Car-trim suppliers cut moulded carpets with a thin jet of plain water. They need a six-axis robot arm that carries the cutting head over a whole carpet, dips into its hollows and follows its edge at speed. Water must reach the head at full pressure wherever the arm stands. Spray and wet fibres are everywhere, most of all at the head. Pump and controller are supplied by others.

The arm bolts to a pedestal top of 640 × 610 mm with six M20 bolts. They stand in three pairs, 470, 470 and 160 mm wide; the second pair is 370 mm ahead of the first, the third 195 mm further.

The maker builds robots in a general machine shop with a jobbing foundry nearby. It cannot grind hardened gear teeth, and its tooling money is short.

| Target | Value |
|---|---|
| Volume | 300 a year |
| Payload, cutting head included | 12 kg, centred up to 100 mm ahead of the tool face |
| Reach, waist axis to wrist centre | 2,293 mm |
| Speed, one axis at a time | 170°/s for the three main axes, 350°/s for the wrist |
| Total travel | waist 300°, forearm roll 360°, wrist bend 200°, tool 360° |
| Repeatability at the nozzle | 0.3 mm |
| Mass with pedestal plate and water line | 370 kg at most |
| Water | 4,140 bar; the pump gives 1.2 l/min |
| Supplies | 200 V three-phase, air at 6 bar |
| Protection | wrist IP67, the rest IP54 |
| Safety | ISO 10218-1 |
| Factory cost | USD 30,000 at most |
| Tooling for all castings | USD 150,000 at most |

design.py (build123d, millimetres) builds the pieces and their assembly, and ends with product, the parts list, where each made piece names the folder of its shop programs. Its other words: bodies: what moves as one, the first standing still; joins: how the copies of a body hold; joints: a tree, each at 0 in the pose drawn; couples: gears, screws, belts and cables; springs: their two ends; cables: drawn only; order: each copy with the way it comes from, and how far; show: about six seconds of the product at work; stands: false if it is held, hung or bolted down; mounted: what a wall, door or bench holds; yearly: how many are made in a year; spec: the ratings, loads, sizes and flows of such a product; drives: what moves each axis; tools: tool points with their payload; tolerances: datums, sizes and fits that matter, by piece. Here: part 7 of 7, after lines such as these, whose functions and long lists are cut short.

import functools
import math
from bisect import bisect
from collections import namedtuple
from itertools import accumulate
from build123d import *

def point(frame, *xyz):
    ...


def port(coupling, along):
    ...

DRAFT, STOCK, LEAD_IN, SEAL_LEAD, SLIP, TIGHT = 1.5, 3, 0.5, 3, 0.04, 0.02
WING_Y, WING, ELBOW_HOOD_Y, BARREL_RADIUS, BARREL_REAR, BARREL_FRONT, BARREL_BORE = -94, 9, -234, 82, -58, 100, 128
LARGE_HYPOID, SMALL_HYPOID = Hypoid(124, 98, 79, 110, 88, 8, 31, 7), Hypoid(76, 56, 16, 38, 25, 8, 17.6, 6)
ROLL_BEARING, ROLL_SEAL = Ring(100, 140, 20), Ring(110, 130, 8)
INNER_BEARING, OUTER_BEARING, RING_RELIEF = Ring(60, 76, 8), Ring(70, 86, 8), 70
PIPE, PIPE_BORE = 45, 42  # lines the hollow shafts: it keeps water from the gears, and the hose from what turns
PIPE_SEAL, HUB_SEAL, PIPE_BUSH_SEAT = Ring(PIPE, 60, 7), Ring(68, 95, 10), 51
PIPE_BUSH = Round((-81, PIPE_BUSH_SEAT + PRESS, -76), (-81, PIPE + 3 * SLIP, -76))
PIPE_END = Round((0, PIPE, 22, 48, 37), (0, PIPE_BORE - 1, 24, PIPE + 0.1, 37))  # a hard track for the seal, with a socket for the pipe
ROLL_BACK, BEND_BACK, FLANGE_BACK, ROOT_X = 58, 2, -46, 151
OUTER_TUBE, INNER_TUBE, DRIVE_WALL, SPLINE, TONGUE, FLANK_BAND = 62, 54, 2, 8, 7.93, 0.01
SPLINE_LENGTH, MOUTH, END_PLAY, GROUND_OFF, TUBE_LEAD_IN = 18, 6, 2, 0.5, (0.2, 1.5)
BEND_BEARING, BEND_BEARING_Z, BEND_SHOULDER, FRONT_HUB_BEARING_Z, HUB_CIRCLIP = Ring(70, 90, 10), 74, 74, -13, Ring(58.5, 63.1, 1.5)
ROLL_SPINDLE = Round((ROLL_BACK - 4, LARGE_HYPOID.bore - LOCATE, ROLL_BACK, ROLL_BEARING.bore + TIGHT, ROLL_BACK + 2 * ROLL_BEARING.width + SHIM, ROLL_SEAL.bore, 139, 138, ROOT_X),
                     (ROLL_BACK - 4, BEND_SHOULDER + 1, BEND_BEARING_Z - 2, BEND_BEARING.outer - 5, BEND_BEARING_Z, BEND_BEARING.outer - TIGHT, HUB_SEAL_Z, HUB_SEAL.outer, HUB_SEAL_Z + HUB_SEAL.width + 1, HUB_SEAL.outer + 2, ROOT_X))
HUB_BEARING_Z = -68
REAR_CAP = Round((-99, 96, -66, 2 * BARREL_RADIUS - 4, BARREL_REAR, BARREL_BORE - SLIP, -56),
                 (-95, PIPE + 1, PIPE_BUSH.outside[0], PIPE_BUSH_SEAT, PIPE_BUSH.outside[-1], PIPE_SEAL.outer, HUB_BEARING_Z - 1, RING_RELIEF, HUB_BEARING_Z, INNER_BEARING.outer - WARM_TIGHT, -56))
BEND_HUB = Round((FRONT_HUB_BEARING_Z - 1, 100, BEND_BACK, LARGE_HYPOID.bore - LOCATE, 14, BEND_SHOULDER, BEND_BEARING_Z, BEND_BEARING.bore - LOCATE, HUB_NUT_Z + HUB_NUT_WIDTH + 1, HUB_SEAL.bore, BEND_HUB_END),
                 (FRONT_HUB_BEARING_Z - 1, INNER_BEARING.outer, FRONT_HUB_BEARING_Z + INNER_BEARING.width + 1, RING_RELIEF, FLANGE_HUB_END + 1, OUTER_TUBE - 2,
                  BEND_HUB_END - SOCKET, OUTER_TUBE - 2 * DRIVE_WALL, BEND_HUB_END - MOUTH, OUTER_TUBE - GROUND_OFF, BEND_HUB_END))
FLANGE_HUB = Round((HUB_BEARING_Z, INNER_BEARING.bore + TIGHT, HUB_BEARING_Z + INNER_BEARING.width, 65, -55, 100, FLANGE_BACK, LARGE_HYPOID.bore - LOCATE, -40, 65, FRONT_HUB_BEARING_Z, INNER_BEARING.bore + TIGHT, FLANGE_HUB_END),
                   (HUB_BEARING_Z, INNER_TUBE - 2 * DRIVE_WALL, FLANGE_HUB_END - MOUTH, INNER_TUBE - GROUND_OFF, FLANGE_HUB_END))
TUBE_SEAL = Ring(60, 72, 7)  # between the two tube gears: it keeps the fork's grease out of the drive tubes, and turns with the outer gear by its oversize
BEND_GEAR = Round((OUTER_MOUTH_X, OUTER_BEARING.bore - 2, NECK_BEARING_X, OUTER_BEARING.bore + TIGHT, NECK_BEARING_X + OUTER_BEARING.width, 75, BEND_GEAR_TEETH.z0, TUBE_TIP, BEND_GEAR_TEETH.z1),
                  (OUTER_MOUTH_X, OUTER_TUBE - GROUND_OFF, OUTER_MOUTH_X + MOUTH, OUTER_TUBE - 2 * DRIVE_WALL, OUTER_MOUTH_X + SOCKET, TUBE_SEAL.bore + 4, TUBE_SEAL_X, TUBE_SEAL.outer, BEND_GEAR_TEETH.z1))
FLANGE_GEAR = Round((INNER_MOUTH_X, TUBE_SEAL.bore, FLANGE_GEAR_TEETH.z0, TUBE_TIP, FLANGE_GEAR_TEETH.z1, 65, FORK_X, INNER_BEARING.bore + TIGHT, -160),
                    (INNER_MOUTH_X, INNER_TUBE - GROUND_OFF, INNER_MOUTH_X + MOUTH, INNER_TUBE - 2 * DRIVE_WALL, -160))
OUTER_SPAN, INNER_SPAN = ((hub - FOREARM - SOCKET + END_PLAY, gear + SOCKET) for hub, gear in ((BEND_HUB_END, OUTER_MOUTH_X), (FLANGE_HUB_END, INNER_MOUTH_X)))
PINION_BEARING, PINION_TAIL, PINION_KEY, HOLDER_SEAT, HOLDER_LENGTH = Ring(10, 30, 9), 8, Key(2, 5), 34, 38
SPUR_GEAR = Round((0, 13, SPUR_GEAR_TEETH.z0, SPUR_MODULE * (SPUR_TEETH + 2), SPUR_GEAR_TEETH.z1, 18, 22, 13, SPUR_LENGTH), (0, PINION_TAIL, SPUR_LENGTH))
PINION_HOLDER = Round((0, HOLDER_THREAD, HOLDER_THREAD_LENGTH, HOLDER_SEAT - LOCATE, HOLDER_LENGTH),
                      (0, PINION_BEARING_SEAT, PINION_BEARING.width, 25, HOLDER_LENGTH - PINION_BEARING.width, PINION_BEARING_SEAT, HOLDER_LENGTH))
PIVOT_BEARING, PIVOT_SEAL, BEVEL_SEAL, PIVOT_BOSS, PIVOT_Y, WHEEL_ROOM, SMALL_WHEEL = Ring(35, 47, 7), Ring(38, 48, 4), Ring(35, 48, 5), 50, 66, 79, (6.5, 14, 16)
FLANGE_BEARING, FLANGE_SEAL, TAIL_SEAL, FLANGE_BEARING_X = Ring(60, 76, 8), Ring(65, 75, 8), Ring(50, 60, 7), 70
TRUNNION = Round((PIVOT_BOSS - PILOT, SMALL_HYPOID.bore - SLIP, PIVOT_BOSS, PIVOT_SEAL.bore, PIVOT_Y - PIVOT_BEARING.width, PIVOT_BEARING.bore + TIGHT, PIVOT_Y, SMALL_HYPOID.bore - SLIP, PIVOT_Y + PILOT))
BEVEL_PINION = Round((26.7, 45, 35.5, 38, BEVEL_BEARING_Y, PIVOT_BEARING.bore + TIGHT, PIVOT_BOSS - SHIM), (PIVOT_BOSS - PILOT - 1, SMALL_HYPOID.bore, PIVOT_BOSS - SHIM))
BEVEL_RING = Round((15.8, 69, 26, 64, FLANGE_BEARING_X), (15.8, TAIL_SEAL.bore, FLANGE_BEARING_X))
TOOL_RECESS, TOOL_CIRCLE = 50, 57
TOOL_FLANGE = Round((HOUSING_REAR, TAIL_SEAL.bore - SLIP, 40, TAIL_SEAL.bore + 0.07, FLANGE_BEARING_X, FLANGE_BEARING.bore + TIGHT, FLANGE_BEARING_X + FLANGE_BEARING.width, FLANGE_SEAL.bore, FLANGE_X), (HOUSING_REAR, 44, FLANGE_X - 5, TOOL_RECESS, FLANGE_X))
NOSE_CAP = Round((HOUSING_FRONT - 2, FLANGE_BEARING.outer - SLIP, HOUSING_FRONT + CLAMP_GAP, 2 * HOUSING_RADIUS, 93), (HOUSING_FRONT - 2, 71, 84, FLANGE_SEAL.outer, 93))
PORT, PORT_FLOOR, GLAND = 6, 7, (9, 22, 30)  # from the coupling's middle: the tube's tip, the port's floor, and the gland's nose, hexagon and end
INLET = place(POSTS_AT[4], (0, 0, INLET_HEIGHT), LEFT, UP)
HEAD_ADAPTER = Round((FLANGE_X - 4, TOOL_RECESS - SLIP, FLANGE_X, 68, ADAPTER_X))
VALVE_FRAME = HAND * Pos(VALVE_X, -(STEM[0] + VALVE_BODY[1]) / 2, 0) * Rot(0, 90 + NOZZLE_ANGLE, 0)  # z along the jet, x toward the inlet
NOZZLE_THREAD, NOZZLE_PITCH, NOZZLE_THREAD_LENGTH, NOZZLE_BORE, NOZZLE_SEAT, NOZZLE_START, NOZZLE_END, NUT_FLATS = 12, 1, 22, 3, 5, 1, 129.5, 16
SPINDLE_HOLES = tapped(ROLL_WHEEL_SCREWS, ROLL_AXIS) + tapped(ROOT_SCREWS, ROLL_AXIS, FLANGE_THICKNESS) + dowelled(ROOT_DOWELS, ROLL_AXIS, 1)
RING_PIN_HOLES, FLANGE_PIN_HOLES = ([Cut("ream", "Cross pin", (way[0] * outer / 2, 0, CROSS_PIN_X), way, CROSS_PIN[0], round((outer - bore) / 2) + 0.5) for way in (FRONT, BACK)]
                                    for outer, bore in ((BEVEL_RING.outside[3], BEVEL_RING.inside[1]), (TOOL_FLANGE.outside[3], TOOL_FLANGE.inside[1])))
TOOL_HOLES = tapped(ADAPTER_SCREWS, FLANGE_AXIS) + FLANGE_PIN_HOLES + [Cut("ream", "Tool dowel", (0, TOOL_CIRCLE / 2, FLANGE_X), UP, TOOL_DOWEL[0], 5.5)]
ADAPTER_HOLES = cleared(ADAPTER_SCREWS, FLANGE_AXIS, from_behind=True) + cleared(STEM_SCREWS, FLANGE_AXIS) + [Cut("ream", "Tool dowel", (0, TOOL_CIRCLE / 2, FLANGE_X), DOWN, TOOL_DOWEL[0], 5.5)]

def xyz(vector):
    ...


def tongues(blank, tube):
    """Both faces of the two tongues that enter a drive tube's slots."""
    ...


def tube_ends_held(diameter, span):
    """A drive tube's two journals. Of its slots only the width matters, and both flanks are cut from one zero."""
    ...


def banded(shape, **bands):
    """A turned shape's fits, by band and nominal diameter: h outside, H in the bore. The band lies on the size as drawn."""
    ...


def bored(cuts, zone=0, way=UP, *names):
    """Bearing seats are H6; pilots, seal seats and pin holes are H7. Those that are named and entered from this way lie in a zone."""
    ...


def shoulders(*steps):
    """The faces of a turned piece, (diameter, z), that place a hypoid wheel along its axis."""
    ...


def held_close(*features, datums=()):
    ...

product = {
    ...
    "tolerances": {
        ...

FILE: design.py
        "Rear cap": held_close(banded(REAR_CAP, h7=[BARREL_BORE], H6=[INNER_BEARING.outer], H7=[PIPE_BUSH_SEAT], H8=[PIPE_SEAL.outer]), shoulders((RING_RELIEF + 3, HUB_BEARING_Z)),
                               datums=[(BARREL_BORE / 2 + 3, 0, BARREL_REAR), ((BARREL_BORE - SLIP) / 2, 0, BARREL_REAR + 1)]),
        "Roll spindle": held_close(banded(ROLL_SPINDLE, h6=[ROLL_BEARING.bore, LARGE_HYPOID.bore], h9=[ROLL_SEAL.bore], H6=[BEND_BEARING.outer], H8=[HUB_SEAL.outer]), bored(SPINDLE_HOLES),
                                   shoulders((LARGE_HYPOID.bore + 2, ROLL_BACK), (BEND_BEARING.outer - 2, BEND_BEARING_Z))),
        "Bend hub": held_close(banded(BEND_HUB, h6=[LARGE_HYPOID.bore, BEND_BEARING.bore], h9=[HUB_SEAL.bore], H6=[INNER_BEARING.outer], H7=[OUTER_TUBE - GROUND_OFF]), tongues(BEND_HUB, OUTER_TUBE),
                               shoulders((LARGE_HYPOID.bore + 2, BEND_BACK), (BEND_SHOULDER - 2.5, BEND_BEARING_Z))),
        "Flange hub": held_close(banded(FLANGE_HUB, h6=[LARGE_HYPOID.bore, INNER_BEARING.bore], H7=[INNER_TUBE - GROUND_OFF]), tongues(FLANGE_HUB, INNER_TUBE),
                                 shoulders((LARGE_HYPOID.bore + 2, FLANGE_BACK), (INNER_BEARING.bore + 2, HUB_BEARING_Z + INNER_BEARING.width))),
        "Outer drive tube": tube_ends_held(OUTER_TUBE, OUTER_SPAN), "Inner drive tube": tube_ends_held(INNER_TUBE, INNER_SPAN),
        "Outer tube gear": held_close(banded(BEND_GEAR, h6=[OUTER_BEARING.bore], H7=[OUTER_TUBE - GROUND_OFF], H8=[TUBE_SEAL.outer]), tongues(BEND_GEAR, OUTER_TUBE)),
        "Inner tube gear": held_close(banded(FLANGE_GEAR, h6=[INNER_BEARING.bore], H7=[INNER_TUBE - GROUND_OFF]), tongues(FLANGE_GEAR, INNER_TUBE)),
        "Pipe bush": held_close(banded(PIPE_BUSH, h6=[PIPE_BUSH_SEAT], H7=[PIPE])), "Pipe end": held_close(banded(PIPE_END, h7=[PIPE])),
        "Spur gear": held_close(banded(SPUR_GEAR, H7=[PINION_TAIL])), "Pinion holder": held_close(banded(PINION_HOLDER, h6=[HOLDER_SEAT], H6=[PINION_BEARING.outer])),
        "Trunnion": held_close(banded(TRUNNION, h6=[PIVOT_BEARING.bore], h7=[SMALL_HYPOID.bore], h9=[PIVOT_SEAL.bore])),
        "Bevel pinion": held_close(banded(BEVEL_PINION, h6=[PIVOT_BEARING.bore], H8=[SMALL_HYPOID.bore])),
        "Bevel ring": held_close(banded(BEVEL_RING, H6=[TAIL_SEAL.bore]), bored(RING_PIN_HOLES)),
        "Tool flange": held_close(banded(TOOL_FLANGE, h6=[TAIL_SEAL.bore, FLANGE_BEARING.bore], h9=[FLANGE_SEAL.bore], H7=[TOOL_RECESS]), bored(TOOL_HOLES)),
        "Nose cap": held_close(banded(NOSE_CAP, h7=[FLANGE_BEARING.outer], H8=[FLANGE_SEAL.outer])),
        "Head adapter": held_close(banded(HEAD_ADAPTER, h7=[TOOL_RECESS]), bored(ADAPTER_HOLES)),
        "together": [["Bevel ring", "Tool flange"], ["Stop dog", "Turret"]]},
    "stands": False,
    "mounted": ["Mounting plate-1"],
    "spec": {"grams": 331000, "volts": 200, "watts": 1000,
             "flows": [{"of": "water", "bar": 4140, "in": xyz(port(INLET, -PORT + 3)[0]), "out": xyz(point(VALVE_FRAME, 0, 0, NOZZLE_END - 2)), "bore": 2}]},
}
